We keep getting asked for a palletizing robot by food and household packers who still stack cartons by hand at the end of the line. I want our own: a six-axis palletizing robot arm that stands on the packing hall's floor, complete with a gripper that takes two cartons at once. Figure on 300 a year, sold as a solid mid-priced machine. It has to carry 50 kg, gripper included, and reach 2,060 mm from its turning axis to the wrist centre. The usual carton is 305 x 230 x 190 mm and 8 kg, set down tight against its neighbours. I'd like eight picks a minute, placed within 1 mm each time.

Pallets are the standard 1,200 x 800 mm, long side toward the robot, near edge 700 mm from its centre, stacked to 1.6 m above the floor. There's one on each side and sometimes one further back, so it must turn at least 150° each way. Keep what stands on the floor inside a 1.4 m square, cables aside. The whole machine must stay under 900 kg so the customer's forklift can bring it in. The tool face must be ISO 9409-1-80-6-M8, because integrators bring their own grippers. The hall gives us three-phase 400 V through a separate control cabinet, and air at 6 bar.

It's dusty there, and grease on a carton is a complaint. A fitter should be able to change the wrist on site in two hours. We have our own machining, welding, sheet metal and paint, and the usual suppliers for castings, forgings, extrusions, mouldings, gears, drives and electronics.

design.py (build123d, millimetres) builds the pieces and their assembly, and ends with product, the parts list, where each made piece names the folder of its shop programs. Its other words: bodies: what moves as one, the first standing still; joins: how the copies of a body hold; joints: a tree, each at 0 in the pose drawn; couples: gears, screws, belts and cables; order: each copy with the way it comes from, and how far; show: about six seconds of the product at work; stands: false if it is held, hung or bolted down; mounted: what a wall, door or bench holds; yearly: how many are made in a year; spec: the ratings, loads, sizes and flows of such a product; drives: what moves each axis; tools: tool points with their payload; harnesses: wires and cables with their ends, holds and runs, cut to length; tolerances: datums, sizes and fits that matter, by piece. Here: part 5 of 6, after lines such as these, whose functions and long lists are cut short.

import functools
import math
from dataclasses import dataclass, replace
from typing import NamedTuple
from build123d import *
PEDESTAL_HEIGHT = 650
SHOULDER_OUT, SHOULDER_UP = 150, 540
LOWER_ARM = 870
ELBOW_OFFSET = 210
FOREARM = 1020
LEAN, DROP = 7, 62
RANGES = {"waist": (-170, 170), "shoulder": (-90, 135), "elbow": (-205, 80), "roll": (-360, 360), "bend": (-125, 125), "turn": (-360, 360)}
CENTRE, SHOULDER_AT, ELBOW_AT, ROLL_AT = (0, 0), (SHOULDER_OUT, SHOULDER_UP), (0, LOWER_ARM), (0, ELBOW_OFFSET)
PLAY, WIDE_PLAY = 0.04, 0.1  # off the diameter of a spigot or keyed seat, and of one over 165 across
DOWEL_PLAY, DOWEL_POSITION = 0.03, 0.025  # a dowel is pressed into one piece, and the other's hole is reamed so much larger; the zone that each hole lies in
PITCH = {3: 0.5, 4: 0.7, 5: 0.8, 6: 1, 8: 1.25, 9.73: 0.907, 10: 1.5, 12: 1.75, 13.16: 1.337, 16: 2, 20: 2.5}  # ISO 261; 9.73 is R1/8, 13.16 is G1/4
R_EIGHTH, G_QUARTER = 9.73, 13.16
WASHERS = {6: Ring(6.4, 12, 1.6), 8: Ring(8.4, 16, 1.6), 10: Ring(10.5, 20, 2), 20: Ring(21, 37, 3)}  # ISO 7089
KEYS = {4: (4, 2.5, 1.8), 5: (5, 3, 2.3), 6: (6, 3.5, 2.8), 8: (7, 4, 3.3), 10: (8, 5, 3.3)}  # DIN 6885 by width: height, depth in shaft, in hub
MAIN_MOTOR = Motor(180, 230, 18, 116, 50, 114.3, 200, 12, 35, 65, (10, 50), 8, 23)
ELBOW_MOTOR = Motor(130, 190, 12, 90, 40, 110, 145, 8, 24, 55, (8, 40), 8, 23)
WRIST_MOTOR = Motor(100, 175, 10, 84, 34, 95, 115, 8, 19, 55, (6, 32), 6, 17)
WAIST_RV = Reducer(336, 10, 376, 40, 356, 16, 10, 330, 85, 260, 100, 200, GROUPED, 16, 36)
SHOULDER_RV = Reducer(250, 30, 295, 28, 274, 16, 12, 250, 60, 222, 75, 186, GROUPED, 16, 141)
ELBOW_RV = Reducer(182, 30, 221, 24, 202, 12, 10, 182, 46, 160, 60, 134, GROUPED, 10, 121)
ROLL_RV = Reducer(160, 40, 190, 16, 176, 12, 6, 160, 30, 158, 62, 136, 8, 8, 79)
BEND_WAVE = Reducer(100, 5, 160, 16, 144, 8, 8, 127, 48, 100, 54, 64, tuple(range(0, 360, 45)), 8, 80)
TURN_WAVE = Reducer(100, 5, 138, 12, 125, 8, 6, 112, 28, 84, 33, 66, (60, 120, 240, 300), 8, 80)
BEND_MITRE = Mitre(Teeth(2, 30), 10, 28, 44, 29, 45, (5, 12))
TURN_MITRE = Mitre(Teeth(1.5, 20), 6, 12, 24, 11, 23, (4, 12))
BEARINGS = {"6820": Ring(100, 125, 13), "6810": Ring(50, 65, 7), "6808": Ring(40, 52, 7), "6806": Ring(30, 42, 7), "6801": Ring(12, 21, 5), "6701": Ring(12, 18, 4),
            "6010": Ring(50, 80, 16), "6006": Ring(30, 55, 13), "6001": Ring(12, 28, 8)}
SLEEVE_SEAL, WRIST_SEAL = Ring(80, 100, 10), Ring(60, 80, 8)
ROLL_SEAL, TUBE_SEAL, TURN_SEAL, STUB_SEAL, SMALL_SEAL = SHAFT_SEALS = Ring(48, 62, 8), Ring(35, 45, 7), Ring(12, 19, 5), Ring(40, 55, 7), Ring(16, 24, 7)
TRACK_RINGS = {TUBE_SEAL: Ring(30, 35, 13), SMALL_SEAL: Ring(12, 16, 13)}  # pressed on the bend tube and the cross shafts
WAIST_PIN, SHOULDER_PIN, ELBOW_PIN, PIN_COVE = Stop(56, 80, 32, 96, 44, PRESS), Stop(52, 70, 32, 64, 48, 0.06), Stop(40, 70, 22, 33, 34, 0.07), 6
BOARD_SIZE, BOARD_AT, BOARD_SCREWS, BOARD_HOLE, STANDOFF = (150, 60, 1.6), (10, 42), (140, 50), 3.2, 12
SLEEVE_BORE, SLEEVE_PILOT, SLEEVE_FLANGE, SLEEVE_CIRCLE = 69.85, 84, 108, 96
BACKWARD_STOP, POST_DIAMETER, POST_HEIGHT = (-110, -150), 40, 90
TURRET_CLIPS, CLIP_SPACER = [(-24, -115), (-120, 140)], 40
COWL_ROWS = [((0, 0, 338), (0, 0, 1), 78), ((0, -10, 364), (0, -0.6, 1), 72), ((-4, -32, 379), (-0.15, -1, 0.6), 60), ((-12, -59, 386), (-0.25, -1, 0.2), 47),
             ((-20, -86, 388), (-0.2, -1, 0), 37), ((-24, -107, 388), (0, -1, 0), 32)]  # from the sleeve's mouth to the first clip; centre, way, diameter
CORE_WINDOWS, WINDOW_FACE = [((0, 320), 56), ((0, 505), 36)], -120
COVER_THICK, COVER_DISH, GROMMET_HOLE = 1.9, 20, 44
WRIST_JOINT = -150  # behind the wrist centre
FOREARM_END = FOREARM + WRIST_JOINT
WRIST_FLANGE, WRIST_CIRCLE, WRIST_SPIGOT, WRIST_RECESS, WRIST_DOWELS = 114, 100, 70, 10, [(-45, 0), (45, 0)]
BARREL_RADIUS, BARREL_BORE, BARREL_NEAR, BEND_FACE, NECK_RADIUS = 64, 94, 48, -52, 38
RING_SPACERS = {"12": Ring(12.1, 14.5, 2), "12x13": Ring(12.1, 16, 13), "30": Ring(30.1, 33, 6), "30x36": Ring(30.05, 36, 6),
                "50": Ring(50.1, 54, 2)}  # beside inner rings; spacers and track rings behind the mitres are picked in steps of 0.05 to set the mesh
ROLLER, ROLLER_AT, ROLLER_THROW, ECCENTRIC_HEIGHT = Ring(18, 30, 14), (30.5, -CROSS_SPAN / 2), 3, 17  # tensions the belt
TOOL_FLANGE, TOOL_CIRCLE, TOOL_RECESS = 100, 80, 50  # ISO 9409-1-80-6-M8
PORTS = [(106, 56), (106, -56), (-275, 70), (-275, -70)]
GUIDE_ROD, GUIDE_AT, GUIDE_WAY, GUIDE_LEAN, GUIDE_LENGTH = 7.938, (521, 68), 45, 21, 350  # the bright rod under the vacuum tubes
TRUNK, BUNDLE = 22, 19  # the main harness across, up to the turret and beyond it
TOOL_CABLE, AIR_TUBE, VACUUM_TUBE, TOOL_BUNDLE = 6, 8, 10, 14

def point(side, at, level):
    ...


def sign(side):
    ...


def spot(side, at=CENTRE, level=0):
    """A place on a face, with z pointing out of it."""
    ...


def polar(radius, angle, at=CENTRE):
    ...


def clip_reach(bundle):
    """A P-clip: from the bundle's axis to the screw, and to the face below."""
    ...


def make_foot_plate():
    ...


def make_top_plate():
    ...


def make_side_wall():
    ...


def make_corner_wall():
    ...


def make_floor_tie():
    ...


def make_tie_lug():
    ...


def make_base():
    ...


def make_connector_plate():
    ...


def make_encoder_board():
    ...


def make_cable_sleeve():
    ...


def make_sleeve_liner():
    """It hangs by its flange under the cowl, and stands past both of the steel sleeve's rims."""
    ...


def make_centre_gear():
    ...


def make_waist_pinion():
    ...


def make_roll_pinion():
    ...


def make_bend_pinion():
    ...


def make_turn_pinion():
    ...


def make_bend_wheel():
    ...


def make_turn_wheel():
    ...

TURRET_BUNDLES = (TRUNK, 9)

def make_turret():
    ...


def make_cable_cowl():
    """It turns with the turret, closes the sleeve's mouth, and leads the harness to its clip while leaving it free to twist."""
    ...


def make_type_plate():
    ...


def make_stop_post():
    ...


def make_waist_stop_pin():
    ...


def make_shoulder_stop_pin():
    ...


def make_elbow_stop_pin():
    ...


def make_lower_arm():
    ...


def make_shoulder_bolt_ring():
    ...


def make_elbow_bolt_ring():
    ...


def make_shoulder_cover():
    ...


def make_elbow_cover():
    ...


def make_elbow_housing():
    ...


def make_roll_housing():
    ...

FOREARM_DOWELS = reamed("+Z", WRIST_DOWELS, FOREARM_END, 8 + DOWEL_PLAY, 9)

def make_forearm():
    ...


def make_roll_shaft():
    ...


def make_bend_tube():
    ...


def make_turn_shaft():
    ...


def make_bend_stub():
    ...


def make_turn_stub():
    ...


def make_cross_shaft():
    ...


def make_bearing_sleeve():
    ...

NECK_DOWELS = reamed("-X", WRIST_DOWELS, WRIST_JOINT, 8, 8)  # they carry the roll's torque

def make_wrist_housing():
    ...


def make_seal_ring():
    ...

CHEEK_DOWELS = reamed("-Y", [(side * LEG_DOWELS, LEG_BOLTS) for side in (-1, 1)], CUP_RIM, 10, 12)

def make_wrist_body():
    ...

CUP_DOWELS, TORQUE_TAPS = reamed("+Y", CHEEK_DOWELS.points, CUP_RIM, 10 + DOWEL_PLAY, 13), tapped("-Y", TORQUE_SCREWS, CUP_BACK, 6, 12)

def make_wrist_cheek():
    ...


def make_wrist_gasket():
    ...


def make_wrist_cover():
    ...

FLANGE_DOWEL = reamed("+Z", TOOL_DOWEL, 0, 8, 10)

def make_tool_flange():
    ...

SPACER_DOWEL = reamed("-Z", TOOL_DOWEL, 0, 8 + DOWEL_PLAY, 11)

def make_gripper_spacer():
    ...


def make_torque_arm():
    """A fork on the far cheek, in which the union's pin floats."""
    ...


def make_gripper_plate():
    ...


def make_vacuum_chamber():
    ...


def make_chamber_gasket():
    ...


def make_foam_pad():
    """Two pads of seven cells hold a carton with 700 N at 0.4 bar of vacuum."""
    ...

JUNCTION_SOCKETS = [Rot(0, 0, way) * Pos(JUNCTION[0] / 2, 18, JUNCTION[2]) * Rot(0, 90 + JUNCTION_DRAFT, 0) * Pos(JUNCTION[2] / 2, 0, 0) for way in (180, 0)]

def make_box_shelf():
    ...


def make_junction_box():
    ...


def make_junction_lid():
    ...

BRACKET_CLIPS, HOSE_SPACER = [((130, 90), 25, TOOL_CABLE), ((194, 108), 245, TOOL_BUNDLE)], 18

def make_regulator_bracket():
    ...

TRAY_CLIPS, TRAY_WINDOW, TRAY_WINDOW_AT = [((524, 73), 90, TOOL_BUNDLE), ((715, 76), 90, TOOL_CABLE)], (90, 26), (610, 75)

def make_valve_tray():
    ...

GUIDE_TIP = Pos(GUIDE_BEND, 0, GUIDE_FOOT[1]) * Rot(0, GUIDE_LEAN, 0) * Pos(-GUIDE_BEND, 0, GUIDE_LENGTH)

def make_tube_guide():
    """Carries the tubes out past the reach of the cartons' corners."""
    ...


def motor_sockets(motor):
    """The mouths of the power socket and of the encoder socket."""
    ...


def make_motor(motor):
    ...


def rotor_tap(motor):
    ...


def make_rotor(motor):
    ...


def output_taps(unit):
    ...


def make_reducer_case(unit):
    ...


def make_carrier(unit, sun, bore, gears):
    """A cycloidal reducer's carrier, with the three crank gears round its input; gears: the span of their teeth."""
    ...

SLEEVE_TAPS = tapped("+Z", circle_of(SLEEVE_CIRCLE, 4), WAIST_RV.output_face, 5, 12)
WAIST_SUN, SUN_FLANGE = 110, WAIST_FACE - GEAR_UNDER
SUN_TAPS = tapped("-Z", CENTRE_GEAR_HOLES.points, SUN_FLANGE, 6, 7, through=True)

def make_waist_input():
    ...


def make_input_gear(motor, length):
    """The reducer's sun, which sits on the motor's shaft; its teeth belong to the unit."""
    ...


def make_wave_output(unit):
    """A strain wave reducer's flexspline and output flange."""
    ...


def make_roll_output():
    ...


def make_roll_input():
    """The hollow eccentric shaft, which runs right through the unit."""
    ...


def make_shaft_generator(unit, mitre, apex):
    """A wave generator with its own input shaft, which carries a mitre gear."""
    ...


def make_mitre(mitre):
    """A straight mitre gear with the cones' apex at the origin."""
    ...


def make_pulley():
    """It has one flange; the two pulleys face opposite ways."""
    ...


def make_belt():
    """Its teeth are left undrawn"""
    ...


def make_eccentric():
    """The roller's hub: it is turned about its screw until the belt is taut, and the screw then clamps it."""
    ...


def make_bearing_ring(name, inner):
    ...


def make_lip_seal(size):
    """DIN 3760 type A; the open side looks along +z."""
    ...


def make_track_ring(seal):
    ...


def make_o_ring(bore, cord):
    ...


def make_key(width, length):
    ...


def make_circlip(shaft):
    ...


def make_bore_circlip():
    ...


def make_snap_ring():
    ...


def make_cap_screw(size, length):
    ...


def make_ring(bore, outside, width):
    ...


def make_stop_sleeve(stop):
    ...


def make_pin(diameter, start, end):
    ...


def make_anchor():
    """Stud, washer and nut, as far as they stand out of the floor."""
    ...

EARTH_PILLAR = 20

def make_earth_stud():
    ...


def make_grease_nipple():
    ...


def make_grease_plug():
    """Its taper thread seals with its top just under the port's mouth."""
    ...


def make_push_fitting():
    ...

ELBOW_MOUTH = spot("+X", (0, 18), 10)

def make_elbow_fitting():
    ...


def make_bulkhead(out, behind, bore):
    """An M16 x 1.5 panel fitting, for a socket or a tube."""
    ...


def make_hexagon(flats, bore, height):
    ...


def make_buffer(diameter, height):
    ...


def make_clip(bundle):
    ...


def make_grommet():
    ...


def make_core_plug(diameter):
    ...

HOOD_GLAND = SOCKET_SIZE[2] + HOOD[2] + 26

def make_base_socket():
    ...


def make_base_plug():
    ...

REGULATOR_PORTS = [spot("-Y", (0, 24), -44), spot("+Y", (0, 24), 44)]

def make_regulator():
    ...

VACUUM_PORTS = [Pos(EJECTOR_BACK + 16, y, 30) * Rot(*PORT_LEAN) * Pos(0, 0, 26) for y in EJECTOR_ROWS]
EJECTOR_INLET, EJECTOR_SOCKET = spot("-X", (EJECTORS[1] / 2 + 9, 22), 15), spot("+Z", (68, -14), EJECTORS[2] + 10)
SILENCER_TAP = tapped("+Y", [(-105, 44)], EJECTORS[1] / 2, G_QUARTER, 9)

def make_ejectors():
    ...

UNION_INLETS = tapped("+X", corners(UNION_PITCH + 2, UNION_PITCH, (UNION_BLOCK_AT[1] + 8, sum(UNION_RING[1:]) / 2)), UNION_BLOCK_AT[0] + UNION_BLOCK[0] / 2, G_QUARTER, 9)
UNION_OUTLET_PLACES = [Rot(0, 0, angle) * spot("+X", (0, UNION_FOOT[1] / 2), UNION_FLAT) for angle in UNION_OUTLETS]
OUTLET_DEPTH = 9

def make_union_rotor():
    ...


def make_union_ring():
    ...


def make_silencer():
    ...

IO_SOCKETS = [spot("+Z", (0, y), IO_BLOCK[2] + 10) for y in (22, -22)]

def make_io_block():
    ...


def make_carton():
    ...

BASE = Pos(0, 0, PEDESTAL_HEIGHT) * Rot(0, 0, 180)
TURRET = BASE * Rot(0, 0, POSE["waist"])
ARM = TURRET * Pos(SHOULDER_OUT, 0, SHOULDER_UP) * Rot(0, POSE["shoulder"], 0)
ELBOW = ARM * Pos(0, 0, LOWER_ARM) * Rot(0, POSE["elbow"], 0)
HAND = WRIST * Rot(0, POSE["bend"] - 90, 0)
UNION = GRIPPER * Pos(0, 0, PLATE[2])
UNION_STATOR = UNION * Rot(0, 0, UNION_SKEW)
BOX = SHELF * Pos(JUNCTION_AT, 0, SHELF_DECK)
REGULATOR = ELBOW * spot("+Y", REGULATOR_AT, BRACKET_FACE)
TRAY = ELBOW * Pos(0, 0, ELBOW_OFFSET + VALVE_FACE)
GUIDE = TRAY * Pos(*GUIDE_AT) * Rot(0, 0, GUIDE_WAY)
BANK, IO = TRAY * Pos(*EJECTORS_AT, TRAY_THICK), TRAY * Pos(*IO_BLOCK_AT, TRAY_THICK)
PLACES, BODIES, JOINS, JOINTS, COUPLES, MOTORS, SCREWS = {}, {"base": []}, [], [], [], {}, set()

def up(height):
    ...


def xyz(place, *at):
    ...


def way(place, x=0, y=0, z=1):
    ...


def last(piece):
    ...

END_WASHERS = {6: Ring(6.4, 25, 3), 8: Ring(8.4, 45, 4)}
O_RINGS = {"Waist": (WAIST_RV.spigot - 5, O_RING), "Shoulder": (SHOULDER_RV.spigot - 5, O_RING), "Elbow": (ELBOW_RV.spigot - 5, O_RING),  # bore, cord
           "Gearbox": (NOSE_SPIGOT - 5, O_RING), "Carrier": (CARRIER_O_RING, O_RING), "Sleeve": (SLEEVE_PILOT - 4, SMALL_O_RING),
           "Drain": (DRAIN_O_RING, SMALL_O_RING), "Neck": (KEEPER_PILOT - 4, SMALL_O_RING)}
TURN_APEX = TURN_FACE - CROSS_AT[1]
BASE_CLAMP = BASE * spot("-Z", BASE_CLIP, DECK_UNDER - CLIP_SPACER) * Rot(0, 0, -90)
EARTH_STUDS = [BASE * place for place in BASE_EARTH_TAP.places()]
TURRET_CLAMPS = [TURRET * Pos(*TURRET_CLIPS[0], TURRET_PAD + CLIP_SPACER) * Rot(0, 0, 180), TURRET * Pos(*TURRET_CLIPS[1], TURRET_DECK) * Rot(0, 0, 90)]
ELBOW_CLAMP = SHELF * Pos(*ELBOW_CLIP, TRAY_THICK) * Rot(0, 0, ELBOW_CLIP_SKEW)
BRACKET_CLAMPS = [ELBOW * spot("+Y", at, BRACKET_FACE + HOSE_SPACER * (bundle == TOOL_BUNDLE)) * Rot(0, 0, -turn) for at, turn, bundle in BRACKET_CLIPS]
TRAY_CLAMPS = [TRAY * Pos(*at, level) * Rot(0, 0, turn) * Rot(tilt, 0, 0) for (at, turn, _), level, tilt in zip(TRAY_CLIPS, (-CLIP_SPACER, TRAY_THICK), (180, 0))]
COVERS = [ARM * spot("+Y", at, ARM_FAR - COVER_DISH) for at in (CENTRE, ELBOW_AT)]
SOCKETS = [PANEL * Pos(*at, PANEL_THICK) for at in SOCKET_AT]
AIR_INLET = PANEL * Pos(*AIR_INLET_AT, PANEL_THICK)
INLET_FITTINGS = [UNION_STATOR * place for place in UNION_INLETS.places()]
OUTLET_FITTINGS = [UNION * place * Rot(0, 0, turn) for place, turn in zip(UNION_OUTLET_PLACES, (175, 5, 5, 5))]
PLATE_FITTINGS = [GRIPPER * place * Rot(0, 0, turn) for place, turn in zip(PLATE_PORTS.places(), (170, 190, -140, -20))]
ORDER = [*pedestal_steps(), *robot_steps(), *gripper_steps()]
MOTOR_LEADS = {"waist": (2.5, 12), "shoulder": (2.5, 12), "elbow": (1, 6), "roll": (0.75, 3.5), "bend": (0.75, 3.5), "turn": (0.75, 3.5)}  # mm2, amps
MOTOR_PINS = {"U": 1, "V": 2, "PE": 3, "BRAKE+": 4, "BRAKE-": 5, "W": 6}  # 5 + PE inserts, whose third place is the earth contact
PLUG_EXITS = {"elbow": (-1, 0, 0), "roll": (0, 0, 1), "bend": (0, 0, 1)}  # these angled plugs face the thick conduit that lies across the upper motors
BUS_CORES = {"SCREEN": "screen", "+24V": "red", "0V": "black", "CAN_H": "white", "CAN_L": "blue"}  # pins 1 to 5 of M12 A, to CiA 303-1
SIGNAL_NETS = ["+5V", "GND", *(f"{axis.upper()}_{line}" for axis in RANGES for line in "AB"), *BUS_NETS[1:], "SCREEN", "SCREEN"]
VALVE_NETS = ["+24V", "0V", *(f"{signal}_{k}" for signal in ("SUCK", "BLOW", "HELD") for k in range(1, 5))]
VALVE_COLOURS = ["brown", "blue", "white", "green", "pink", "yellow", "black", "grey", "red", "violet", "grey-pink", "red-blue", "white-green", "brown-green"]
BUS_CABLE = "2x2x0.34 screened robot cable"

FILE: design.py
def encoder_nets(axis):
    return ["+5V", "GND", f"{axis.upper()}_A", f"{axis.upper()}_B", "BAT", "GND", "SCREEN"]


def pin_to_pin(cores, amps):
    return [[net, str(pin), str(pin), colour, amps * (net != "SCREEN")] for pin, (net, colour) in enumerate(cores, 1)]


def earth_ring(k):
    return end(f"Earth stud-{k + 1}", "ring M6", EARTH_STUDS[k] * spot("-X", (0, EARTH_PILLAR)), row=way(EARTH_STUDS[k]))


def end(on, by, place, **more):
    return {"on": on, "by": by, "at": xyz(place), "out": way(place), **more}


def clipped(copy, place, bundle):
    return {"by": f"Cable clamp {bundle}-{copy}", "at": xyz(place, 0, 0, clip_reach(bundle)[1]), "along": way(place, 0, 1, 0)}


def breakout(body, frame, at, along):
    return {"body": body, "at": xyz(frame, *at), "along": way(frame, *along)}


def led(frame, *points):
    return [xyz(frame, *at) for at in points]


def sleeved(*via):
    return {"via": list(via), "cover": "sleeve"}


def ducted(bore, *via):
    return {"via": list(via), "cover": f"conduit {bore}"}


def tube(diameter, start, finish, colour="blue"):
    return {"kind": colour + " PU hose", "d": diameter, "from": start, "to": finish}


def base_insert(k):
    return end("Connector plate-1", "heavy-duty 40", SOCKETS[k] * spot("-Z", CENTRE, -8), drawn=f"Base socket-{k + 1}", amps=16, keyed="coding pins")


def arm_harness():
    ends = {"power": {**base_insert(0), "fitted_in_place": True}, "air": end("Air inlet-1", "fitting", AIR_INLET * spot("-Z", CENTRE, -22)),
            "bus": {"board": "Encoder board-1", "ref": "J8", "fitted_in_place": True},
            "box": end("Box socket-1", "M12 5", BOX * JUNCTION_SOCKETS[0] * up(12), exit=way(BOX, 0, 1, 0)), "regulator": end("Filter regulator-1", "fitting", REGULATOR * REGULATOR_PORTS[0]),
            "earth": earth_ring(0)}
    wires = [["PE", "power.40", "earth.1", "2.5 mm2 PTFE green-yellow 600 V"]]
    cables = [tube(AIR_TUBE, "air", "regulator", "black"), {"kind": BUS_CABLE, "d": TOOL_CABLE, "from": "bus", "to": "box", "cores": pin_to_pin(BUS_CORES.items(), 0.5)}]
    for k, (axis, (size, amps)) in enumerate(MOTOR_LEADS.items()):
        copy, place, motor = MOTORS[axis]
        angled = {"exit": way(place, 0, -1, 0) if motor is MAIN_MOTOR else way(ELBOW, *PLUG_EXITS[axis])} if axis != "turn" else {}
        for name, plug, socket in zip(("motor", "encoder"), (f"M{motor.socket} 6", "M12 8"), motor_sockets(motor)):
            ends[f"{axis} {name}"] = end(copy, plug, place * socket, keyed="axis label and lead length", **angled)
        ends[axis + " board"] = {"board": "Encoder board-1", "ref": f"J{k + 1}", "keyed": "axis label", "fitted_in_place": True}
        leads = [*((phase, f"{size} mm2 PTFE flex black 600 V", amps) for phase in "UVW"), ("PE", f"{size} mm2 PTFE flex green-yellow 600 V", 0),
                 ("BRAKE+", "AWG22 PTFE flex black 600 V", 1), ("BRAKE-", "AWG22 PTFE flex grey 600 V", 1)]
        wires += [[f"{axis.upper()}_{net}", f"power.{6 * k + pin}", f"{axis} motor.{MOTOR_PINS[net]}", wire, load] for pin, (net, wire, load) in enumerate(leads, 1)]
        cores = zip(encoder_nets(axis), ("red", "black", "blue", "white", "orange", "brown", "screen"))
        cables.append({"kind": "3x2x0.14 screened robot cable", "d": 4, "from": axis + " board", "to": axis + " encoder", "cores": pin_to_pin(cores, 0.1)})
    holds = {"signals": breakout("base", BASE, (-318, -15, 80), (0.6, -0.2, -0.8)), "trunk": breakout("base", BASE, (-185, 0, 66), (1, 0, 0)), "base": clipped(1, BASE_CLAMP, TRUNK),
             "turret": clipped(2, TURRET_CLAMPS[0], TRUNK), "waist fork": breakout("turret", TURRET, (-255, -125, 440), (-0.4, 0.7, 0.5)),
             "deck": clipped(1, TURRET_CLAMPS[1], TURRET_BUNDLES[1]), "shoulder fork": breakout("turret", TURRET, (-25, 175, 375), (0.7, 0.3, 0.6)),
             **{name: {"by": f"Harness grommet-{k + 1}", "at": xyz(COVERS[k], 0, 0, -3.5), "along": way(COVERS[k])} for k, name in enumerate(("hub", "head"))},
             "gearbox": clipped(1, ELBOW_CLAMP, BUNDLE), "fan": breakout("elbow housing", ELBOW, (34, 25, 364), (-0.3, 1, 0.25)),
             "bend fork": breakout("elbow housing", ELBOW, (-38, 145, 328), (-0.5, 0.45, -0.75)), "elbow fork": breakout("elbow housing", ELBOW, (-98, 185, 165), (0.05, -0.15, -1)),
             "turn fork": breakout("elbow housing", ELBOW, (-62, -62, 362), (0, -0.6, -0.8))}
    runs = [*([axis + " board", length, "signals"] for axis, length in zip(RANGES, (80, 75, 80, 70, 65, 70))), ["bus", 265, *led(BASE, (-325, 55, 116), (-290, 85, 100), (-262, 60, 70), (-235, 15, 66)), "trunk"],
            sleeved("signals", 205, *led(BASE, (-292, -48, 58), (-256, -64, 54), (-228, -22, 58)), "trunk"),  # these five bows let the connector plate come 75 off, for its plugs and the cell
            sleeved("power", 290, *led(BASE, (-345, -52, 46), (-310, 10, 34), (-270, 62, 38), (-228, 25, 58)), "trunk"),
            ["air", 295, *led(BASE, (-325, 94, 144), (-275, 90, 138), (-266, 74, 92), (-252, 18, 72)), "trunk"],
            ["power", 310, *led(BASE, (-335, -80, 75), (-295, -98, 140), (-245, -95, 125), (-215, -66, 100)), "earth"],
            sleeved("trunk", 35, "base"), sleeved("base", 700, *led(BASE, (-60, 0, 30), (30, 0, 30), (30, 0, 100), (0, 0, 180), (0, 8, 290), COWL_ROWS[1][0], COWL_ROWS[3][0]), "turret"),
            sleeved("turret", 510, *led(TURRET, (-24, -230, 391), (25, -345, 440), (125, -335, 520)), "hub"),
            sleeved("hub", 960, *led(ARM, (0, -186, 70), (0, -170, 250), (0, -170, 620), (0, -188, 800)), "head"),
            sleeved("head", 800, *led(ELBOW, (15, -335, 15), (130, -400, 110), (195, -315, 255), (122, -138, 345)), "gearbox"), sleeved("gearbox", 59, "fan"),
            sleeved("turret", 358, *led(TURRET, (-55, -190, 380), (-130, -212, 372), (-210, -180, 390)), "waist fork"),
            sleeved("waist fork", 150, "waist motor"), ["waist fork", 190, "waist encoder"],
            sleeved("waist fork", 420, *led(TURRET, (-275, -40, 440), (-265, 60, 385), (-205, 130, 325)), "deck", 130, "shoulder fork"),
            sleeved("shoulder fork", 140, "shoulder motor"), ["shoulder fork", 192, "shoulder encoder"],
            ducted(36, "fan", 156, *led(ELBOW, (6, 92, 368)), "bend fork", 187, *led(ELBOW, (-82, 182, 252)), "elbow fork"),
            ducted(12, "elbow fork", 98, "elbow motor"), ducted(10, "elbow fork", 124, "elbow encoder"), ducted(12, "bend fork", 130, "bend motor"), ducted(10, "bend fork", 140, "bend encoder"),
            ducted(12, "fan", 156, *led(ELBOW, (-8, 78, 382)), "roll motor"), ducted(10, "fan", 205, *led(ELBOW, (-35, 76, 388)), "roll encoder"),
            ducted(12, "fan", 290, *led(ELBOW, (0, 62, 378), (-50, 35, 388), (-62, -20, 388)), "turn fork"), ducted(12, "turn fork", 78, "turn motor"), ducted(10, "turn fork", 96, "turn encoder"),
            ["fan", 185, *led(ELBOW, (50, 75, 395)), "box"], ["fan", 305, *led(ELBOW, (45, 115, 358), (135, 150, 325)), "regulator"]]
    return {"name": "Arm", "after": "Signal block-1", "ends": ends, "holds": holds, "runs": runs, "wires": wires, "cables": cables}


def floor_cable(name, k, kind, diameter, amps, length, *points):
    return {"name": name, "runs": [["plug", length, *map(list, points[:-1]), "cabinet"]], "cables": [{"kind": kind, "d": diameter, "from": "plug", "to": "cabinet", "amps": amps}],
            "ends": {"plug": end(f"Base socket-{k + 1}", "heavy-duty 40", SOCKETS[k] * up(HOOD_GLAND), drawn=f"Base plug-{k + 1}", amps=16, keyed="coding pins"),
                     "cabinet": {"by": "open", "at": list(points[-1]), "out": [1, 0, 0]}}}


def link(name, first, second, cable, *via, holds=None):
    """A harness of one ready-made cable or tube."""
    return {"name": name, "ends": {"a": first, "b": second}, "holds": holds or {}, "runs": [["a", *via, "b"]], "cables": [cable]}


def vacuum_tubes():
    """Four tubes gather on the guide, and hang from it as one tied bow to the union's ring. It lies to the near side, where the gripper passes it as the wrist bends back."""
    ends = {f"ejector {k}": end("Ejector bank-1", "fitting", BANK * port) for k, port in enumerate(VACUUM_PORTS, 1)}
    ends |= {f"union {k}": end(f"Push fitting-{k}", "fitting", place * up(3)) for k, place in enumerate(INLET_FITTINGS, 1)}
    tip = GUIDE * GUIDE_TIP
    holds = {"guide": {"tie": "Tube guide-1", "at": xyz(tip, *polar(16.5, 180 - GUIDE_WAY), -12), "along": way(tip)},
             "fork": breakout("wrist", UNION_STATOR, (135, 81, 48), (1, 0, 0.1))}
    runs = [*([f"ejector {k}", length, "guide"] for k, length in enumerate((380, 365, 352, 340), 1)), *(["fork", 111, f"union {k}"] for k in range(1, 5)),
            {"via": ["guide", 975, *led(HAND, (275, 150, 520), (305, 155, 250), (285, 150, -40), (210, 135, -175)), "fork"], "cover": "ties"}]
    return {"name": "Vacuum tubes", "ends": ends, "holds": holds, "runs": runs, "cables": [tube(VACUUM_TUBE, f"ejector {k}", f"union {k}") for k in range(1, 5)]}


def chamber_tube(k, length, *points):
    """From the union's foot to one chamber; it lies low on the plate and turns with it, under the bow."""
    ends = (end(f"Elbow fitting-{copy}", "fitting", places[k - 1] * ELBOW_MOUTH) for copy, places in ((k, OUTLET_FITTINGS), (k + len(PORTS), PLATE_FITTINGS)))
    return {**link(f"Chamber tube {k}", *ends, tube(VACUUM_TUBE, "a", "b"), length, *led(UNION, *points)), "after": "@rotary union"}


def box_link():
    """Joins the solder cups of the junction box's two sockets, pin to pin."""
    ends = {name: end(f"Box socket-{k + 1}", "solder", BOX * JUNCTION_SOCKETS[k] * spot("-Z", CENTRE, -15), row=way(BOX, 0, 1, 0), pitch=2) for k, name in enumerate("ab")}
    return {"name": "Box link", "after": last("Panel nut M16"), "ends": ends, "runs": [{"via": ["a", 90, xyz(BOX, 0, 0, 40), "b"], "cover": "twisted"}],
            "wires": [[net, f"a.{pin}", f"b.{pin}", "AWG22 PTFE " + ("grey" if net == "SCREEN" else colour), amps] for net, pin, _, colour, amps in pin_to_pin(BUS_CORES.items(), 0.5)]}


def tool_supply():
    """Bus and air hose cross the roll as one tied loop, which winds a full turn each way round the roll housing."""
    ends = {"a": end("Box socket-2", "M12 5", BOX * JUNCTION_SOCKETS[1] * up(12)), "b": end("Signal block-1", "M12 5", IO * IO_SOCKETS[0]),
            "regulator": end("Filter regulator-1", "fitting", REGULATOR * REGULATOR_PORTS[1]), "ejectors": end("Ejector bank-1", "fitting", BANK * EJECTOR_INLET)}
    holds = {"up": clipped(1, BRACKET_CLAMPS[0], TOOL_CABLE), "bracket": clipped(2, BRACKET_CLAMPS[1], TOOL_BUNDLE),
             "tray": clipped(1, TRAY_CLAMPS[0], TOOL_BUNDLE), "bank": clipped(2, TRAY_CLAMPS[1], TOOL_CABLE)}
    runs = [["a", 700, *led(ELBOW, (325, 85, 370), (355, 140, 215), (355, 150, 80), (310, 130, -5), (200, 132, 15)), "up", 240, *led(ELBOW, (98, 135, 140), (105, 150, 165), (140, 155, 140)), "bracket"],
            ["regulator", 62, "bracket"], {"via": ["bracket", 840, *led(ELBOW, (270, 145, 20), (370, 120, -100), (470, 95, -70), (475, 85, 80), (455, 90, 190)), "tray"], "cover": "ties"},
            ["tray", 175, xyz(TRAY, *TRAY_WINDOW_AT, 0), "ejectors"], ["tray", 215, xyz(TRAY, *TRAY_WINDOW_AT, 0), "bank", 290, *led(ELBOW, (775, 88, 295), (795, 100, 380), (795, 60, 425)), "b"]]
    return {"name": "Tool supply", "ends": ends, "holds": holds, "runs": runs, "cables": [BUS_CORDSET, tube(AIR_TUBE, "regulator", "ejectors")]}


BUS_CORDSET = {"kind": "grey M12 cordset, " + BUS_CABLE, "d": TOOL_CABLE, "from": "a", "to": "b", "cores": pin_to_pin(BUS_CORES.items(), 0.5)}
VALVE_CORDSET = {"kind": "grey M12 cordset, 17x0.14 cable", "d": 6.6, "from": "a", "to": "b", "cores": pin_to_pin(zip(VALVE_NETS, VALVE_COLOURS), 0.4)}
HARNESSES = [
    arm_harness(),
    {"name": "Signal link", "after": "Encoder board-1", "ends": {"socket": base_insert(1), "board": {"board": "Encoder board-1", "ref": "J7"}}, "runs": [{"via": ["socket", 110, "board"], "cover": "twisted"}],
     "wires": [[net, f"socket.{pin if pin < len(SIGNAL_NETS) else 40}", f"board.{pin}", "AWG24 PTFE " + ("white" if pin % 2 else "black"), 0.6] for pin, net in enumerate(SIGNAL_NETS, 1)]},
    {"name": "Screen earth", "after": "Signal block-1", "ends": {"board": {"board": "Encoder board-1", "ref": "J9"}, "stud": earth_ring(1)},
     "runs": [["board", 310, *led(BASE, (-335, 78, 115), (-300, 98, 55), (-245, 98, 90), (-210, 66, 98)), "stud"]], "wires": [["SCREEN", "board.1", "stud.1", "1 mm2 PTFE grey"]]},
    box_link(),
    floor_cable("Power cable", 0, "black screened motor cable", 24, 12, 2490, (600, 0, 660), (530, -220, 460), (350, -370, 250), (120, -385, 125), (-150, -360, 80), (-400, -330, 115), (-650, -255, 70), (-900, -255, 13), (-1250, -320, 13)),
    floor_cable("Signal cable", 1, "black screened encoder cable", 18, 0.6, 2330, (570, -110, 680), (440, -260, 510), (290, -350, 300), (100, -360, 145), (-150, -340, 100), (-400, -310, 130), (-650, -232, 75), (-900, -228, 10), (-1250, -292, 10)),
    tool_supply(),
    link("Valve lead", end("Signal block-1", "M12 17", IO * IO_SOCKETS[1]), end("Ejector bank-1", "M12 17", BANK * EJECTOR_SOCKET), VALVE_CORDSET, 140, *led(ELBOW, (760, -3, 425))),
    vacuum_tubes(), chamber_tube(1, 76), chamber_tube(2, 76), chamber_tube(3, 345, (-170, 25, 20), (-270, -20, 20), (-320, 5, 20)), chamber_tube(4, 250, (-130, -55, 20), (-200, -85, 20))]


def copies(piece, shape):
    return [place * shape for place in PLACES[piece]]


if __name__ == "__main__":
    assembly = Compound(children=[
        *copies("Foot plate", make_foot_plate()),  # Foot plate
        *copies("Side wall", make_side_wall()),  # Side wall
        *copies("Corner wall", make_corner_wall()),  # Corner wall
        *copies("Top plate", make_top_plate()),  # Top plate
        *copies("Floor anchor", make_anchor()),  # Floor anchor
        *copies("Floor tie", make_floor_tie()),  # Floor tie
        *copies("Tie lug", make_tie_lug()),  # Tie lug
        *copies("Screw M10x25", make_cap_screw(10, 25)),  # Screw M10x25
        *copies("Dowel 16x40", make_pin(16, 0, 40)),  # Dowel 16x40
        *copies("Waist reducer case", make_reducer_case(WAIST_RV)),  # Waist reducer case
        *copies("Waist reducer carrier", make_carrier(WAIST_RV, WAIST_SUN, SLEEVE_PILOT, (-17, -6))),  # Waist reducer carrier
        *copies("Waist reducer input", make_waist_input()),  # Waist reducer input
        *copies("Waist O-ring", make_o_ring(*O_RINGS["Waist"])),  # Waist O-ring
        *copies("Centre gear", make_centre_gear()),  # Centre gear
        *copies("Screw M6x20", make_cap_screw(6, 20)),  # Screw M6x20
        *copies("Cable sleeve", make_cable_sleeve()),  # Cable sleeve
        *copies("Sleeve O-ring", make_o_ring(*O_RINGS["Sleeve"])),  # Sleeve O-ring
        *copies("Sleeve liner", make_sleeve_liner()),  # Sleeve liner
        *copies("Cable cowl", make_cable_cowl()),  # Cable cowl
        *copies("Drain O-ring", make_o_ring(*O_RINGS["Drain"])),  # Drain O-ring
        *copies("Screw M5x16", make_cap_screw(5, 16)),  # Screw M5x16
        *copies("Turret", make_turret()),  # Turret
        *copies("Sleeve seal", make_lip_seal(SLEEVE_SEAL)),  # Sleeve seal
        *copies("Bearing 6820 inner", make_bearing_ring("6820", inner=True)),  # Bearing 6820 inner
        *copies("Bearing 6820 outer", make_bearing_ring("6820", inner=False)),  # Bearing 6820 outer
        *copies("Screw M10x60", make_cap_screw(10, 60)),  # Screw M10x60
        *copies("Base", make_base()),  # Base
        *copies("Waist stop pin", make_waist_stop_pin()),  # Waist stop pin
        *copies("Waist stop sleeve", make_stop_sleeve(WAIST_PIN)),  # Waist stop sleeve
        *copies("Shoulder stop pin", make_shoulder_stop_pin()),  # Shoulder stop pin
        *copies("Shoulder stop sleeve", make_stop_sleeve(SHOULDER_PIN)),  # Shoulder stop sleeve
        *copies("Elbow stop pin", make_elbow_stop_pin()),  # Elbow stop pin
        *copies("Elbow stop sleeve", make_stop_sleeve(ELBOW_PIN)),  # Elbow stop sleeve
        *copies("Washer M6", make_ring(*WASHERS[6])),  # Washer M6
        *copies("Washer M8", make_ring(*WASHERS[8])),  # Washer M8
        *copies("Washer M10", make_ring(*WASHERS[10])),  # Washer M10
        *copies("Washer M20", make_ring(*WASHERS[20])),  # Washer M20
        *copies("Screw M16x50", make_cap_screw(16, 50)),  # Screw M16x50
        *copies("Clamp spacer", make_ring(6.4, 12, CLIP_SPACER)),  # Clamp spacer
        *copies("Cable clamp 22", make_clip(22)),  # Cable clamp 22
        *copies("Screw M6x50", make_cap_screw(6, 50)),  # Screw M6x50
        *copies("Earth stud", make_earth_stud()),  # Earth stud
        *copies("Screw M20x60", make_cap_screw(20, 60)),  # Screw M20x60
        *copies("Main motor", make_motor(MAIN_MOTOR)),  # Main motor
        *copies("Main rotor", make_rotor(MAIN_MOTOR)),  # Main rotor
        *copies("Key 10x50", make_key(10, 50)),  # Key 10x50
        *copies("Waist pinion", make_waist_pinion()),  # Waist pinion
        *copies("End washer M8", make_ring(*END_WASHERS[8])),  # End washer M8
        *copies("Screw M8x20", make_cap_screw(8, 20)),  # Screw M8x20
        *copies("Screw M12x35", make_cap_screw(12, 35)),  # Screw M12x35
        *copies("Shoulder reducer case", make_reducer_case(SHOULDER_RV)),  # Shoulder reducer case
        *copies("Shoulder reducer carrier", make_carrier(SHOULDER_RV, 51, 52, (-42, -28))),  # Shoulder reducer carrier
        *copies("Shoulder O-ring", make_o_ring(*O_RINGS["Shoulder"])),  # Shoulder O-ring
        *copies("Carrier O-ring", make_o_ring(*O_RINGS["Carrier"])),  # Carrier O-ring
        *copies("Post stud", make_pin(16, -40, 0)),  # Post stud
        *copies("Stop post", make_stop_post()),  # Stop post
        *copies("Type plate", make_type_plate()),  # Type plate
        *copies("Stop buffer", make_buffer(POST_DIAMETER, 20)),  # Stop buffer
        *copies("Cable clamp 9", make_clip(9)),  # Cable clamp 9
        *copies("Screw M6x12", make_cap_screw(6, 12)),  # Screw M6x12
        *copies("Grease nipple", make_grease_nipple()),  # Grease nipple
        *copies("Grease plug", make_grease_plug()),  # Grease plug
        *copies("Screw M16x16", make_cap_screw(16, 16)),  # Screw M16x16
        *copies("Screw M12x50", make_cap_screw(12, 50)),  # Screw M12x50
        *copies("Lower arm", make_lower_arm()),  # Lower arm

        *copies("Shoulder bolt ring", make_shoulder_bolt_ring()),  # Shoulder bolt ring
        *copies("Screw M16x60", make_cap_screw(16, 60)),  # Screw M16x60
        *copies("Shoulder input gear", make_input_gear(MAIN_MOTOR, 80)),  # Shoulder input gear
        *copies("Screw M8x25", make_cap_screw(8, 25)),  # Screw M8x25
        *copies("Elbow reducer case", make_reducer_case(ELBOW_RV)),  # Elbow reducer case
        *copies("Elbow reducer carrier", make_carrier(ELBOW_RV, 40, 41, (-40, -28))),  # Elbow reducer carrier
        *copies("Elbow O-ring", make_o_ring(*O_RINGS["Elbow"])),  # Elbow O-ring
        *copies("Elbow housing", make_elbow_housing()),  # Elbow housing
        *copies("Screw M10x45", make_cap_screw(10, 45)),  # Screw M10x45
        *copies("Elbow bolt ring", make_elbow_bolt_ring()),  # Elbow bolt ring
        *copies("Elbow motor", make_motor(ELBOW_MOTOR)),  # Elbow motor
        *copies("Elbow rotor", make_rotor(ELBOW_MOTOR)),  # Elbow rotor
        *copies("Key 8x40", make_key(8, 40)),  # Key 8x40
        *copies("Elbow input gear", make_input_gear(ELBOW_MOTOR, 76)),  # Elbow input gear
        *copies("Roll housing", make_roll_housing()),  # Roll housing
        *copies("Roll reducer case", make_reducer_case(ROLL_RV)),  # Roll reducer case
        *copies("Roll reducer output", make_roll_output()),  # Roll reducer output
        *copies("Roll reducer input", make_roll_input()),  # Roll reducer input
        *copies("Screw M6x30", make_cap_screw(6, 30)),  # Screw M6x30
        *copies("Roll shaft", make_roll_shaft()),  # Roll shaft
        *copies("Bearing 6810 inner", make_bearing_ring("6810", inner=True)),  # Bearing 6810 inner
        *copies("Bearing 6810 outer", make_bearing_ring("6810", inner=False)),  # Bearing 6810 outer
        *copies("Ring spacer 50", make_ring(*RING_SPACERS["50"])),  # Ring spacer 50
        *copies("Circlip 50", make_circlip(50)),  # Circlip 50
        *copies("Key 6x32", make_key(6, 32)),  # Key 6x32
        *copies("End washer M6", make_ring(*END_WASHERS[6])),  # End washer M6
        *copies("Gearbox O-ring", make_o_ring(*O_RINGS["Gearbox"])),  # Gearbox O-ring
        *copies("Bend tube", make_bend_tube()),  # Bend tube
        *copies("Bearing 6701 inner", make_bearing_ring("6701", inner=True)),  # Bearing 6701 inner
        *copies("Bearing 6701 outer", make_bearing_ring("6701", inner=False)),  # Bearing 6701 outer
        *copies("Turn shaft", make_turn_shaft()),  # Turn shaft
        *copies("Bearing 6801 inner", make_bearing_ring("6801", inner=True)),  # Bearing 6801 inner
        *copies("Bearing 6801 outer", make_bearing_ring("6801", inner=False)),  # Bearing 6801 outer
        *copies("Bearing 6006 inner", make_bearing_ring("6006", inner=True)),  # Bearing 6006 inner
        *copies("Bearing 6006 outer", make_bearing_ring("6006", inner=False)),  # Bearing 6006 outer
        *copies("Ring spacer 30", make_ring(*RING_SPACERS["30"])),  # Ring spacer 30
        *copies("Ring spacer 30x36", make_ring(*RING_SPACERS["30x36"])),  # Ring spacer 30x36
        *copies("Ring spacer 12", make_ring(*RING_SPACERS["12"])),  # Ring spacer 12
        *copies("Ring spacer 12x13", make_ring(*RING_SPACERS["12x13"])),  # Ring spacer 12x13
        *copies("Bend stub", make_bend_stub()),  # Bend stub
        *copies("Turn stub", make_turn_stub()),  # Turn stub
        *copies("Bearing 6808 inner", make_bearing_ring("6808", inner=True)),  # Bearing 6808 inner
        *copies("Bearing 6808 outer", make_bearing_ring("6808", inner=False)),  # Bearing 6808 outer
        *copies("Shaft seal 48", make_lip_seal(ROLL_SEAL)),  # Shaft seal 48
        *copies("Shaft seal 40", make_lip_seal(STUB_SEAL)),  # Shaft seal 40
        *copies("Shaft seal 35", make_lip_seal(TUBE_SEAL)),  # Shaft seal 35
        *copies("Shaft seal 16", make_lip_seal(SMALL_SEAL)),  # Shaft seal 16
        *copies("Shaft seal 12", make_lip_seal(TURN_SEAL)),  # Shaft seal 12
        *copies("Track ring 35", make_track_ring(TUBE_SEAL)),  # Track ring 35
        *copies("Track ring 16", make_track_ring(SMALL_SEAL)),  # Track ring 16
        *copies("Snap ring 42", make_snap_ring()),  # Snap ring 42
        *copies("Neck O-ring", make_o_ring(*O_RINGS["Neck"])),  # Neck O-ring
        *copies("Key 5x12", make_key(5, 12)),  # Key 5x12
        *copies("Key 4x12", make_key(4, 12)),  # Key 4x12
        *copies("Wrist body", make_wrist_body()),  # Wrist body
        *copies("Cross shaft", make_cross_shaft()),  # Cross shaft
        *copies("Bearing 6001 inner", make_bearing_ring("6001", inner=True)),  # Bearing 6001 inner
        *copies("Bearing 6001 outer", make_bearing_ring("6001", inner=False)),  # Bearing 6001 outer
        *copies("Bore circlip 28", make_bore_circlip()),  # Bore circlip 28
        *copies("Turn mitre", make_mitre(TURN_MITRE)),  # Turn mitre
        *copies("Circlip 12", make_circlip(12)),  # Circlip 12
        *copies("Turn reducer case", make_reducer_case(TURN_WAVE)),  # Turn reducer case
        *copies("Turn reducer output", make_wave_output(TURN_WAVE)),  # Turn reducer output
        *copies("Turn wave generator", make_shaft_generator(TURN_WAVE, TURN_MITRE, TURN_APEX)),  # Turn wave generator
        *copies("Tool flange", make_tool_flange()),  # Tool flange
        *copies("Wrist seal", make_lip_seal(WRIST_SEAL)),  # Wrist seal
        *copies("Wrist housing", make_wrist_housing()),  # Wrist housing
        *copies("Seal ring", make_seal_ring()),  # Seal ring
        *copies("Bend mitre", make_mitre(BEND_MITRE)),  # Bend mitre
        *copies("Circlip 28", make_circlip(28)),  # Circlip 28
        *copies("Bend reducer case", make_reducer_case(BEND_WAVE)),  # Bend reducer case
        *copies("Bend reducer output", make_wave_output(BEND_WAVE)),  # Bend reducer output
        *copies("Bend wave generator", make_shaft_generator(BEND_WAVE, BEND_MITRE, BEND_FACE)),  # Bend wave generator
        *copies("Screw M8x30", make_cap_screw(8, 30)),  # Screw M8x30
        *copies("Bearing 6010 inner", make_bearing_ring("6010", inner=True)),  # Bearing 6010 inner
        *copies("Bearing 6010 outer", make_bearing_ring("6010", inner=False)),  # Bearing 6010 outer
        *copies("Cross pulley", make_pulley()),  # Cross pulley
        *copies("Cross belt", make_belt()),  # Cross belt
        *copies("Roller eccentric", make_eccentric()),  # Roller eccentric
        *copies("Belt roller", make_ring(*ROLLER)),  # Belt roller
        *copies("Wrist gasket", make_wrist_gasket()),  # Wrist gasket
        *copies("Wrist cover", make_wrist_cover()),  # Wrist cover
        *copies("Screw M4x12", make_cap_screw(4, 12)),  # Screw M4x12
        *copies("Dowel 8x20", make_pin(8, 0, 20)),  # Dowel 8x20
        *copies("Dowel 10x24", make_pin(10, 0, 24)),  # Dowel 10x24
        *copies("Wrist cheek", make_wrist_cheek()),  # Wrist cheek
        *copies("Screw M10x55", make_cap_screw(10, 55)),  # Screw M10x55
        *copies("Screw M8x35", make_cap_screw(8, 35)),  # Screw M8x35
        *copies("Bearing sleeve", make_bearing_sleeve()),  # Bearing sleeve
        *copies("Dowel 8x16", make_pin(8, 0, 16)),  # Dowel 8x16
        *copies("Forearm", make_forearm()),  # Forearm
        *copies("Screw M6x25", make_cap_screw(6, 25)),  # Screw M6x25
        *copies("Bearing 6806 inner", make_bearing_ring("6806", inner=True)),  # Bearing 6806 inner
        *copies("Bearing 6806 outer", make_bearing_ring("6806", inner=False)),  # Bearing 6806 outer
        *copies("Bend wheel", make_bend_wheel()),  # Bend wheel
        *copies("Turn wheel", make_turn_wheel()),  # Turn wheel
        *copies("Wrist motor", make_motor(WRIST_MOTOR)),  # Wrist motor
        *copies("Wrist rotor", make_rotor(WRIST_MOTOR)),  # Wrist rotor
        *copies("Turn pinion", make_turn_pinion()),  # Turn pinion
        *copies("Screw M6x16", make_cap_screw(6, 16)),  # Screw M6x16
        *copies("Bend pinion", make_bend_pinion()),  # Bend pinion
        *copies("Roll pinion", make_roll_pinion()),  # Roll pinion
        *copies("Screw M6x45", make_cap_screw(6, 45)),  # Screw M6x45
        *copies("Connector plate", make_connector_plate()),  # Connector plate
        *copies("Base socket", make_base_socket()),  # Base socket
        *copies("Screw M4x10", make_cap_screw(4, 10)),  # Screw M4x10
        *copies("Air inlet", make_bulkhead(18, 22, 6)),  # Air inlet
        *copies("Panel nut M16", make_hexagon(20, 16, 4)),  # Panel nut M16
        *copies("Standoff", make_hexagon(5.5, 3, STANDOFF)),  # Standoff
        *copies("Screw M3x10", make_cap_screw(3, 10)),  # Screw M3x10
        *copies("Encoder board", make_encoder_board()),  # Encoder board
        *copies("Screw M3x6", make_cap_screw(3, 6)),  # Screw M3x6
        *copies("Shoulder cover", make_shoulder_cover()),  # Shoulder cover
        *copies("Harness grommet", make_grommet()),  # Harness grommet
        *copies("Elbow cover", make_elbow_cover()),  # Elbow cover
        *copies("Core plug 56", make_core_plug(56)),  # Core plug 56
        *copies("Core plug 36", make_core_plug(36)),  # Core plug 36
        *copies("Box shelf", make_box_shelf()),  # Box shelf
        *copies("Cable clamp 19", make_clip(19)),  # Cable clamp 19
        *copies("Screw M6x8", make_cap_screw(6, 8)),  # Screw M6x8
        *copies("Junction box", make_junction_box()),  # Junction box
        *copies("Screw M4x8", make_cap_screw(4, 8)),  # Screw M4x8
        *copies("Insert M4", make_ring(4, 5, -8)),  # Insert M4
        *copies("Box socket", make_bulkhead(12, 15, 0)),  # Box socket
        *copies("Junction lid", make_junction_lid()),  # Junction lid
        *copies("Regulator bracket", make_regulator_bracket()),  # Regulator bracket
        *copies("Filter regulator", make_regulator()),  # Filter regulator
        *copies("Screw M4x50", make_cap_screw(4, 50)),  # Screw M4x50
        *copies("Cable clamp 6", make_clip(6)),  # Cable clamp 6
        *copies("Hose spacer", make_ring(6.4, 12, HOSE_SPACER)),  # Hose spacer
        *copies("Valve tray", make_valve_tray()),  # Valve tray
        *copies("Screw M8x16", make_cap_screw(8, 16)),  # Screw M8x16
        *copies("Ejector bank", make_ejectors()),  # Ejector bank
        *copies("Silencer", make_silencer()),  # Silencer
        *copies("Signal block", make_io_block()),  # Signal block
        *copies("Screw M4x35", make_cap_screw(4, 35)),  # Screw M4x35
        *copies("Base plug", make_base_plug()),  # Base plug
        *copies("Gripper plate", make_gripper_plate()),  # Gripper plate
        *copies("Chamber gasket", make_chamber_gasket()),  # Chamber gasket
        *copies("Vacuum chamber", make_vacuum_chamber()),  # Vacuum chamber
        *copies("Foam pad", make_foam_pad()),  # Foam pad
        *copies("Elbow fitting", make_elbow_fitting()),  # Elbow fitting
        *copies("Push fitting", make_push_fitting()),  # Push fitting
        *copies("Cable clamp 14", make_clip(14)),  # Cable clamp 14
        *copies("Screw M4x45", make_cap_screw(4, 45)),  # Screw M4x45
        *copies("Tube guide", make_tube_guide()),  # Tube guide
        *copies("Nut M8", make_hexagon(13, 8, 6.8)),  # Nut M8
        *copies("Union rotor", make_union_rotor()),  # Union rotor
        *copies("Union ring", make_union_ring()),  # Union ring
        *copies("Torque arm", make_torque_arm()),  # Torque arm
        *copies("Gripper spacer", make_gripper_spacer()),  # Gripper spacer
        *copies("Screw M8x110", make_cap_screw(8, 110)),  # Screw M8x110
        *copies("Carton", make_carton()),  # Carton
    ])


def made(material, finish, *names, **more):
    return {name: {"folder": name.lower().replace(" ", "_"), "material": material, "finish": finish, **more} for name in names}


def bought(name, finish, grams, material="steel", threads=None, **more):
    return {"bought": name, "material": material, "finish": finish, "grams": grams, **({"threads": threads} if threads else {}), **more}


def thread(size, start, end, pitch=None, male=True):
    return [{"male": male, "d": size, "pitch": pitch or PITCH[size], "from": [0, 0, start], "to": [0, 0, end]}]


def motor_pieces(kind, motor, rating, grams):
    name = f"AC servo motor {motor.square} square, 400 V, {rating}, with shaft seal, winding thermistor, 24 V holding brake and multi-turn absolute encoder"
    return {kind + " motor": bought(name, BLACK, 0.75 * grams), kind + " rotor": bought(name, STEEL, 0.25 * grams, threads=rotor_tap(motor).threads())}


def reducer_pieces(axis, unit, name, parts, grams, finish, threads=(), input_threads=None):
    name = f"{name}, {unit.ratio} to 1, with output bearing and seal"
    return {f"{axis} reducer case": bought(name, finish, grams[0]), f"{axis} {parts[0]}": bought(name, finish, grams[1], threads=[*output_taps(unit).threads(), *threads]),
            f"{axis} {parts[1]}": bought(name, STEEL, grams[2], threads=input_threads)}


def bearing_piece(name, share):
    bore, outside, width = BEARINGS[name]
    grams = round(share * 0.0045 * (outside ** 2 - bore ** 2) * width)
    return {"bought": "BEARING " + name} if name in ("6001", "6801") else bought(f"sealed deep groove ball bearing {name}, {bore} x {outside} x {width}", STEEL, grams, "bearing steel")


WHITE, BLACK, STEEL, CYCLOIDAL, WAVE = "#ecebe6 paint", "#161616 paint", "ground steel", ("reducer carrier", "input gear"), ("reducer output", "wave generator")
BELT_TENSIONER = "belt tension roller 30 x 14 on a sealed ball bearing, with eccentric hub for M6"
BASE_CONNECTOR = "heavy-duty connector 16B, 40 contacts of 16 A, 500 V: bulkhead housing with levers, and hood"
ROTARY_UNION = "rotary union for robot flanges ISO 9409-1-80-6-M8, four passages G1/4 for vacuum and air to 10 bar, with ball bearings and torque pin"
PIECES = {
    **made("mild steel S235", "#1d1d1b paint", "Foot plate", "Top plate", "Side wall", "Corner wall"),
    **made("mild steel S235", "#d8c81e paint", "Floor tie", "Tie lug"),
    **made("cast iron", WHITE, "Base"),
    **made("ductile iron", WHITE, "Turret"),
    **made("aluminium A356", WHITE, "Lower arm", "Elbow housing", "Roll housing", "Forearm", "Wrist housing", "Wrist body", "Wrist cheek"),  # aged to T6 before machining
    **made("aluminium 5052-H32", WHITE, "Shoulder cover", "Elbow cover", "Wrist cover"),
    **made("aluminium 5052-H32", "#7c7c78 paint", "Type plate"),
    **made("ABS", "#eceff4 plastic", "Junction box", "Junction lid"),
    **made("acetal (POM)", "black plastic", "Sleeve liner"),
    **made("PA12", "black plastic", "Cable cowl"),
    **made("mild steel S235", WHITE, "Connector plate", "Box shelf", "Torque arm"),
    **made("mild steel S235", BLACK, "Regulator bracket", "Valve tray"),
    # No machine here grinds teeth, so these are finish hobbed last, on their ground bores, in bar that is already hardened and tempered to 300 HB.
    # At peak torque the waist's flanks carry 660 MPa and the wrist's 510, of the 770 that they endure
    **made("alloy steel 42CrMo4", "bright steel", "Centre gear", "Waist pinion", "Roll pinion", "Bend pinion", "Turn pinion", "Bend wheel", "Turn wheel", "Roll shaft"),
    **made("alloy steel 42CrMo4", "bright steel", "Bend tube", "Turn shaft", "Bend stub", "Turn stub", "Cross shaft"),
    **made("steel C45", "blackened steel", "Cable sleeve", "Stop post", "Tool flange"),
    **made("aluminium 6061-T6", "aluminium", "Gripper spacer", "Vacuum chamber", "Bearing sleeve"),
    **made("alloy steel 42CrMo4", "blackened steel", "Waist stop pin", "Shoulder stop pin", "Elbow stop pin"),
    **made("wear steel 450 HB", "blackened steel", "Shoulder bolt ring", "Elbow bolt ring"),
    **made("stainless steel 304", "stainless steel", "Tube guide"),
    **made("bearing steel 100Cr6", STEEL, "Seal ring"),
    **made("aluminium 6061-T6", "#f1f4f8 paint", "Gripper plate"),
    **made("rubber NBR", "black rubber", "Chamber gasket", "Wrist gasket"),
    **made("foam", "dark grey foam", "Foam pad"),
    **made("FR4", "green", "Encoder board"),
    **motor_pieces("Main", MAIN_MOTOR, "4.5 kW, 28.6 N m, 12 A, 1500 rpm rated, 3600 at most", 23000),
    **motor_pieces("Elbow", ELBOW_MOTOR, "2 kW, 12.7 N m, 6 A, 1500 rpm rated, 3600 at most", 11000),
    **motor_pieces("Wrist", WRIST_MOTOR, "1.3 kW, 4.1 N m, 3.5 A, 3000 rpm rated, 5000 at most", 5600),
    **reducer_pieces("Waist", WAIST_RV, "hollow cycloidal reducer 1960 N m", ("reducer carrier", "reducer input"), (27000, 28000, 1400), STEEL, SLEEVE_TAPS.threads(), SUN_TAPS.threads()),
    **reducer_pieces("Shoulder", SHOULDER_RV, "cycloidal reducer 3700 N m", CYCLOIDAL, (12000, 30000, 650), STEEL),
    **reducer_pieces("Elbow", ELBOW_RV, "cycloidal reducer 1225 N m", CYCLOIDAL, (5000, 9500, 500), STEEL),
    **reducer_pieces("Roll", ROLL_RV, "sealed hollow cycloidal reducer 420 N m, tilting moment 2000 N m", ("reducer output", "reducer input"), (4200, 6300, 1500), WHITE),
    **reducer_pieces("Bend", BEND_WAVE, "strain wave reducer size 40 with input shaft, 268 N m", WAVE, (3000, 1300, 700), WHITE),
    **reducer_pieces("Turn", TURN_WAVE, "strain wave reducer size 32 with input shaft, 153 N m", WAVE, (1800, 900, 320), STEEL),
    **{f"{name} O-ring": {"bought": f"ORING {bore}x{cord}"} for name, (bore, cord) in O_RINGS.items()},
    **{f"Ring spacer {size}": bought(f"spacer for a bearing's inner ring, {bore} x {outside} x {width}", "bright steel", round(0.0062 * (outside ** 2 - bore ** 2) * width, 1))
       for size, (bore, outside, width) in RING_SPACERS.items()},
    "Bend mitre": bought("hardened mitre gear, module 2, 30 teeth, bore 28 with keyway", STEEL, 190),
    "Turn mitre": bought("hardened mitre gear, module 1.5, 20 teeth, bore 12 with keyway", STEEL, 35),
    "Cross pulley": bought("timing pulley 5M, 36 teeth, one flange, bore 12 with keyway", "blackened steel", 260),
    "Cross belt": bought("high-torque timing belt 365-5M, 12 wide", "black rubber", 17, "rubber"),
    "Roller eccentric": bought(BELT_TENSIONER, "zinc steel", 35),
    "Belt roller": bought(BELT_TENSIONER, STEEL, 45),
    **{f"Bearing {name} {ring}": bearing_piece(name, share) for name in BEARINGS for ring, share in (("inner", 0.35), ("outer", 0.65))},
    "Sleeve seal": bought("rotary shaft seal 80 x 100 x 10, type A, nbr", "black rubber", 60, "rubber"),
    "Wrist seal": bought("rotary shaft seal 60 x 80 x 8, type A, nbr", "black rubber", 39, "rubber"),
    **{f"Shaft seal {d}": bought(f"rotary shaft seal {d} x {outside} x {w}, type A, fkm", "brown rubber", round(0.0017 * (outside ** 2 - d ** 2) * w), "rubber") for d, outside, w in SHAFT_SEALS},
    **{f"Track ring {d}": bought(f"hardened inner ring {bore} x {d} x {w}, plunge ground as a seal's track", STEEL, round(0.006 * (d ** 2 - bore ** 2) * w), "bearing steel")
       for bore, d, w in TRACK_RINGS.values()},
    **{f"Screw M{size}x{length}": {"bought": f"ISO4762 M{size}x{length}", "finish": "blackened steel" if size > 6 else "zinc steel"} for size, length in sorted(SCREWS)},
    **{f"Key {w}x{n}": bought(f"parallel key DIN6885 A {w} x {KEYS[w][0]} x {n}, steel C45", "bright steel", round(0.0074 * w * KEYS[w][0] * n, 1), "steel C45")
       for w, n in (MAIN_MOTOR.key, ELBOW_MOTOR.key, WRIST_MOTOR.key, BEND_MITRE.key, TURN_MITRE.key)},
    "Circlip 12": bought("shaft circlip DIN 471 12 x 1, groove 11.5 x 1.1", "blackened spring steel", 0.5, "spring steel", flexible=True),
    "Circlip 28": bought("shaft circlip DIN 471 28 x 1.5, groove 26.6 x 1.6", "blackened spring steel", 2.7, "spring steel", flexible=True),
    "Circlip 50": bought("shaft circlip DIN 471 50 x 2, groove 47 x 2.15", "blackened spring steel", 10, "spring steel", flexible=True),
    "Bore circlip 28": bought("bore circlip DIN 472 28 x 1.2, groove 29.4 x 1.3", "blackened spring steel", 1.8, "spring steel", flexible=True),
    "Snap ring 42": bought("bore snap ring SB 42 x 1.5, groove 43.2 x 1.6", "blackened spring steel", 3.2, "spring steel", flexible=True),
    "Dowel 16x40": {"bought": "ISO2338 16x40"},
    "Dowel 8x16": {"bought": "ISO2338 8x16"},
    "Dowel 8x20": {"bought": "ISO2338 8x20"},
    "Dowel 10x24": {"bought": "ISO2338 10x24"},
    **{f"Washer M{size}": {"bought": f"ISO7089 M{size}", "finish": "blackened steel" if size > 6 else "zinc steel"} for size in WASHERS},
    "Nut M8": {"bought": "ISO4032 M8", "finish": "zinc steel"},
    "Post stud": {"bought": "ROD M16x40"},
    "Insert M4": {"bought": "INSERT M4x8"},
    "End washer M6": bought("hardened shaft end washer 6.4 x 25 x 3", "zinc steel", 11),
    "End washer M8": bought("hardened shaft end washer 8.4 x 45 x 4", "zinc steel", 48),
    "Floor anchor": bought("wedge anchor M20 with washer and nut", "zinc steel", 220),
    "Clamp spacer": bought("spacer sleeve 6.4 x 12 x 40", "zinc steel", 25),
    "Hose spacer": bought("spacer sleeve 6.4 x 12 x 18", "zinc steel", 11),
    "Standoff": bought("hexagon standoff M3 x 12, tapped through", "nickel", 2, "brass", thread(3, 0, STANDOFF, male=False)),
    "Panel nut M16": bought("panel nut M16 x 1.5", "nickel", 5, "brass", thread(16, 0, 4, 1.5, male=False)),
    "Earth stud": bought("earth stud M6 on a hexagon pillar, with nut and toothed washer", "brass", 20, "brass", thread(6, 0, -10)),
    "Grease nipple": bought("grease nipple DIN 71412 R1/8, cone head", "zinc steel", 7, threads=thread(R_EIGHTH, 0, -6)),
    "Grease plug": bought("hexagon socket taper plug DIN 906 R1/8", "blackened steel", 4, threads=thread(R_EIGHTH, -0.5, -8.5)),
    **{f"{axis} stop sleeve": bought(f"polyurethane rubber sleeve {stop.neck} x {stop.sleeve} x {stop.free - PIN_COVE}, 90 Shore A", "black rubber", grams, "rubber")
       for axis, stop, grams in (("Waist", WAIST_PIN, 77), ("Shoulder", SHOULDER_PIN, 70), ("Elbow", ELBOW_PIN, 17))},
    "Stop buffer": bought("polyurethane rubber stop buffer 40 x 20 with one stud M8", "black rubber", 55, "rubber", thread(8, 0, -14)),
    **{f"Cable clamp {d}": bought(f"rubber-lined cable clip {d} mm, M6", "black rubber", round(0.7 * d)) for d in (*TURRET_BUNDLES, BUNDLE, TOOL_BUNDLE, TOOL_CABLE)},
    "Harness grommet": bought(f"split strain relief grommet {BUNDLE} mm for a {GROMMET_HOLE} mm hole", "black rubber", 22, "rubber"),
    **{f"Core plug {d}": bought(f"rubber blanking plug {d} mm", "black rubber", round(d / 4), "rubber") for _, d in CORE_WINDOWS},
    "Base socket": bought(BASE_CONNECTOR, "#8d9094 paint", 260, "aluminium"),
    "Base plug": bought(BASE_CONNECTOR, "#8d9094 paint", 330, "aluminium"),
    "Air inlet": bought("bulkhead push-in union M16, 8 mm tube", "nickel", 35, "brass", thread(16, 0, -10, 1.5)),
    "Box socket": bought("panel socket M12 A, 5 pins with solder cups, 4 A", "nickel", 20, "brass", thread(16, 0, -10, 1.5)),
    "Push fitting": bought("push-in pneumatic fitting G1/4, 10 mm tube, straight, 10 bar", "nickel", 29, "brass", thread(G_QUARTER, 0, -7)),
    "Elbow fitting": bought("swivelling push-in elbow G1/4, 10 mm tube, 10 bar", "black plastic", 26, "brass", thread(G_QUARTER, 0, -7)),
    "Union ring": bought(ROTARY_UNION, "aluminium", 620, "aluminium", UNION_INLETS.threads()),
    "Union rotor": bought(ROTARY_UNION, "aluminium", 1380, "aluminium",
                          [{**thread(G_QUARTER, 0, 0, male=False)[0], "from": xyz(place), "to": xyz(place, 0, 0, -OUTLET_DEPTH)} for place in UNION_OUTLET_PLACES]),
    "Filter regulator": bought("air filter regulator G1/4, 10 bar, with gauge and 8 mm push-in ports", "black plastic", 380, "aluminium"),
    "Ejector bank": bought("bank of four vacuum ejectors with suction and blow-off valves and vacuum switches, on one M12 socket of 17 pins, 24 V 8 W", "#a9adb0 plastic", 2200, "aluminium", SILENCER_TAP.threads()),
    "Silencer": bought("exhaust silencer G1/4", "black plastic", 45, "PP", thread(G_QUARTER, 0, -7)),
    "Signal block": bought("CANopen I/O block, 24 V: bus on M12, 5 pins, with terminator; 8 outputs and 4 inputs on M12, 17 pins", "#c9ccc2 plastic", 260, "PA6"),
    "Carton": bought("filled carton 305 x 230 x 190", "#b98560 paint", 8000, "card", prop=True),
}


def doweled(holes, register=None):
    """The dowel holes of one joint face are spotted, drilled and reamed in the set-up that cuts that face. register: a point on its spigot or recess."""
    inside = holes.level - sign(holes.side) * holes.depth / 2
    features = [{"at": point(holes.side, at, inside), "size": "H7", "position": DOWEL_POSITION} for at in holes.points]
    face = point(holes.side, polar(0.75 * holes.size, 90, holes.points[0]), holes.level)
    return {"general": "ISO 2768-mK", "datums": [face, register or features[0]["at"]], "features": features + [{"at": register, "position": DOWEL_POSITION}] * bool(register)}


TOLERANCES = {"Wrist body": doweled(CHEEK_DOWELS), "Wrist cheek": doweled(CUP_DOWELS),
              "Wrist housing": doweled(NECK_DOWELS, (WRIST_JOINT - 2, 0, (WRIST_SPIGOT - PLAY) / 2)), "Forearm": doweled(FOREARM_DOWELS, (0, WRIST_SPIGOT / 2, FOREARM_END - 2)),
              "Tool flange": doweled(FLANGE_DOWEL, (0, TOOL_RECESS / 2, -2)), "Gripper spacer": doweled(SPACER_DOWEL, (0, (TOOL_RECESS - PLAY) / 2, -2))}


def drive(axis, kind, copy, rated, peak, speed, **more):
    return {"joint": axis, "by": [f"{kind} motor-{copy}", f"{kind} rotor-{copy}"], "rated": rated, "peak": peak, "speed": speed, "brake": True, **more}


def reach_to(waist, out, height, turn=0):
    """The joint values that put the wrist centre so far out and so high above the floor, with the gripper level."""
    x, z, fore = out - SHOULDER_OUT, height - PEDESTAL_HEIGHT - SHOULDER_UP, math.hypot(FOREARM, ELBOW_OFFSET)
    span = math.hypot(x, z)
    lean = math.atan2(x, z) - math.acos((LOWER_ARM ** 2 + span ** 2 - fore ** 2) / (2 * LOWER_ARM * span))
    drop = math.atan2(LOWER_ARM * math.cos(lean) - z, x - LOWER_ARM * math.sin(lean)) + math.atan2(ELBOW_OFFSET, FOREARM)
    lean, drop = round(math.degrees(lean)) - LEAN, round(math.degrees(drop)) - DROP
    return {"waist": waist, "shoulder": lean, "elbow": drop - lean, "roll": 0, "bend": -drop, "turn": turn}
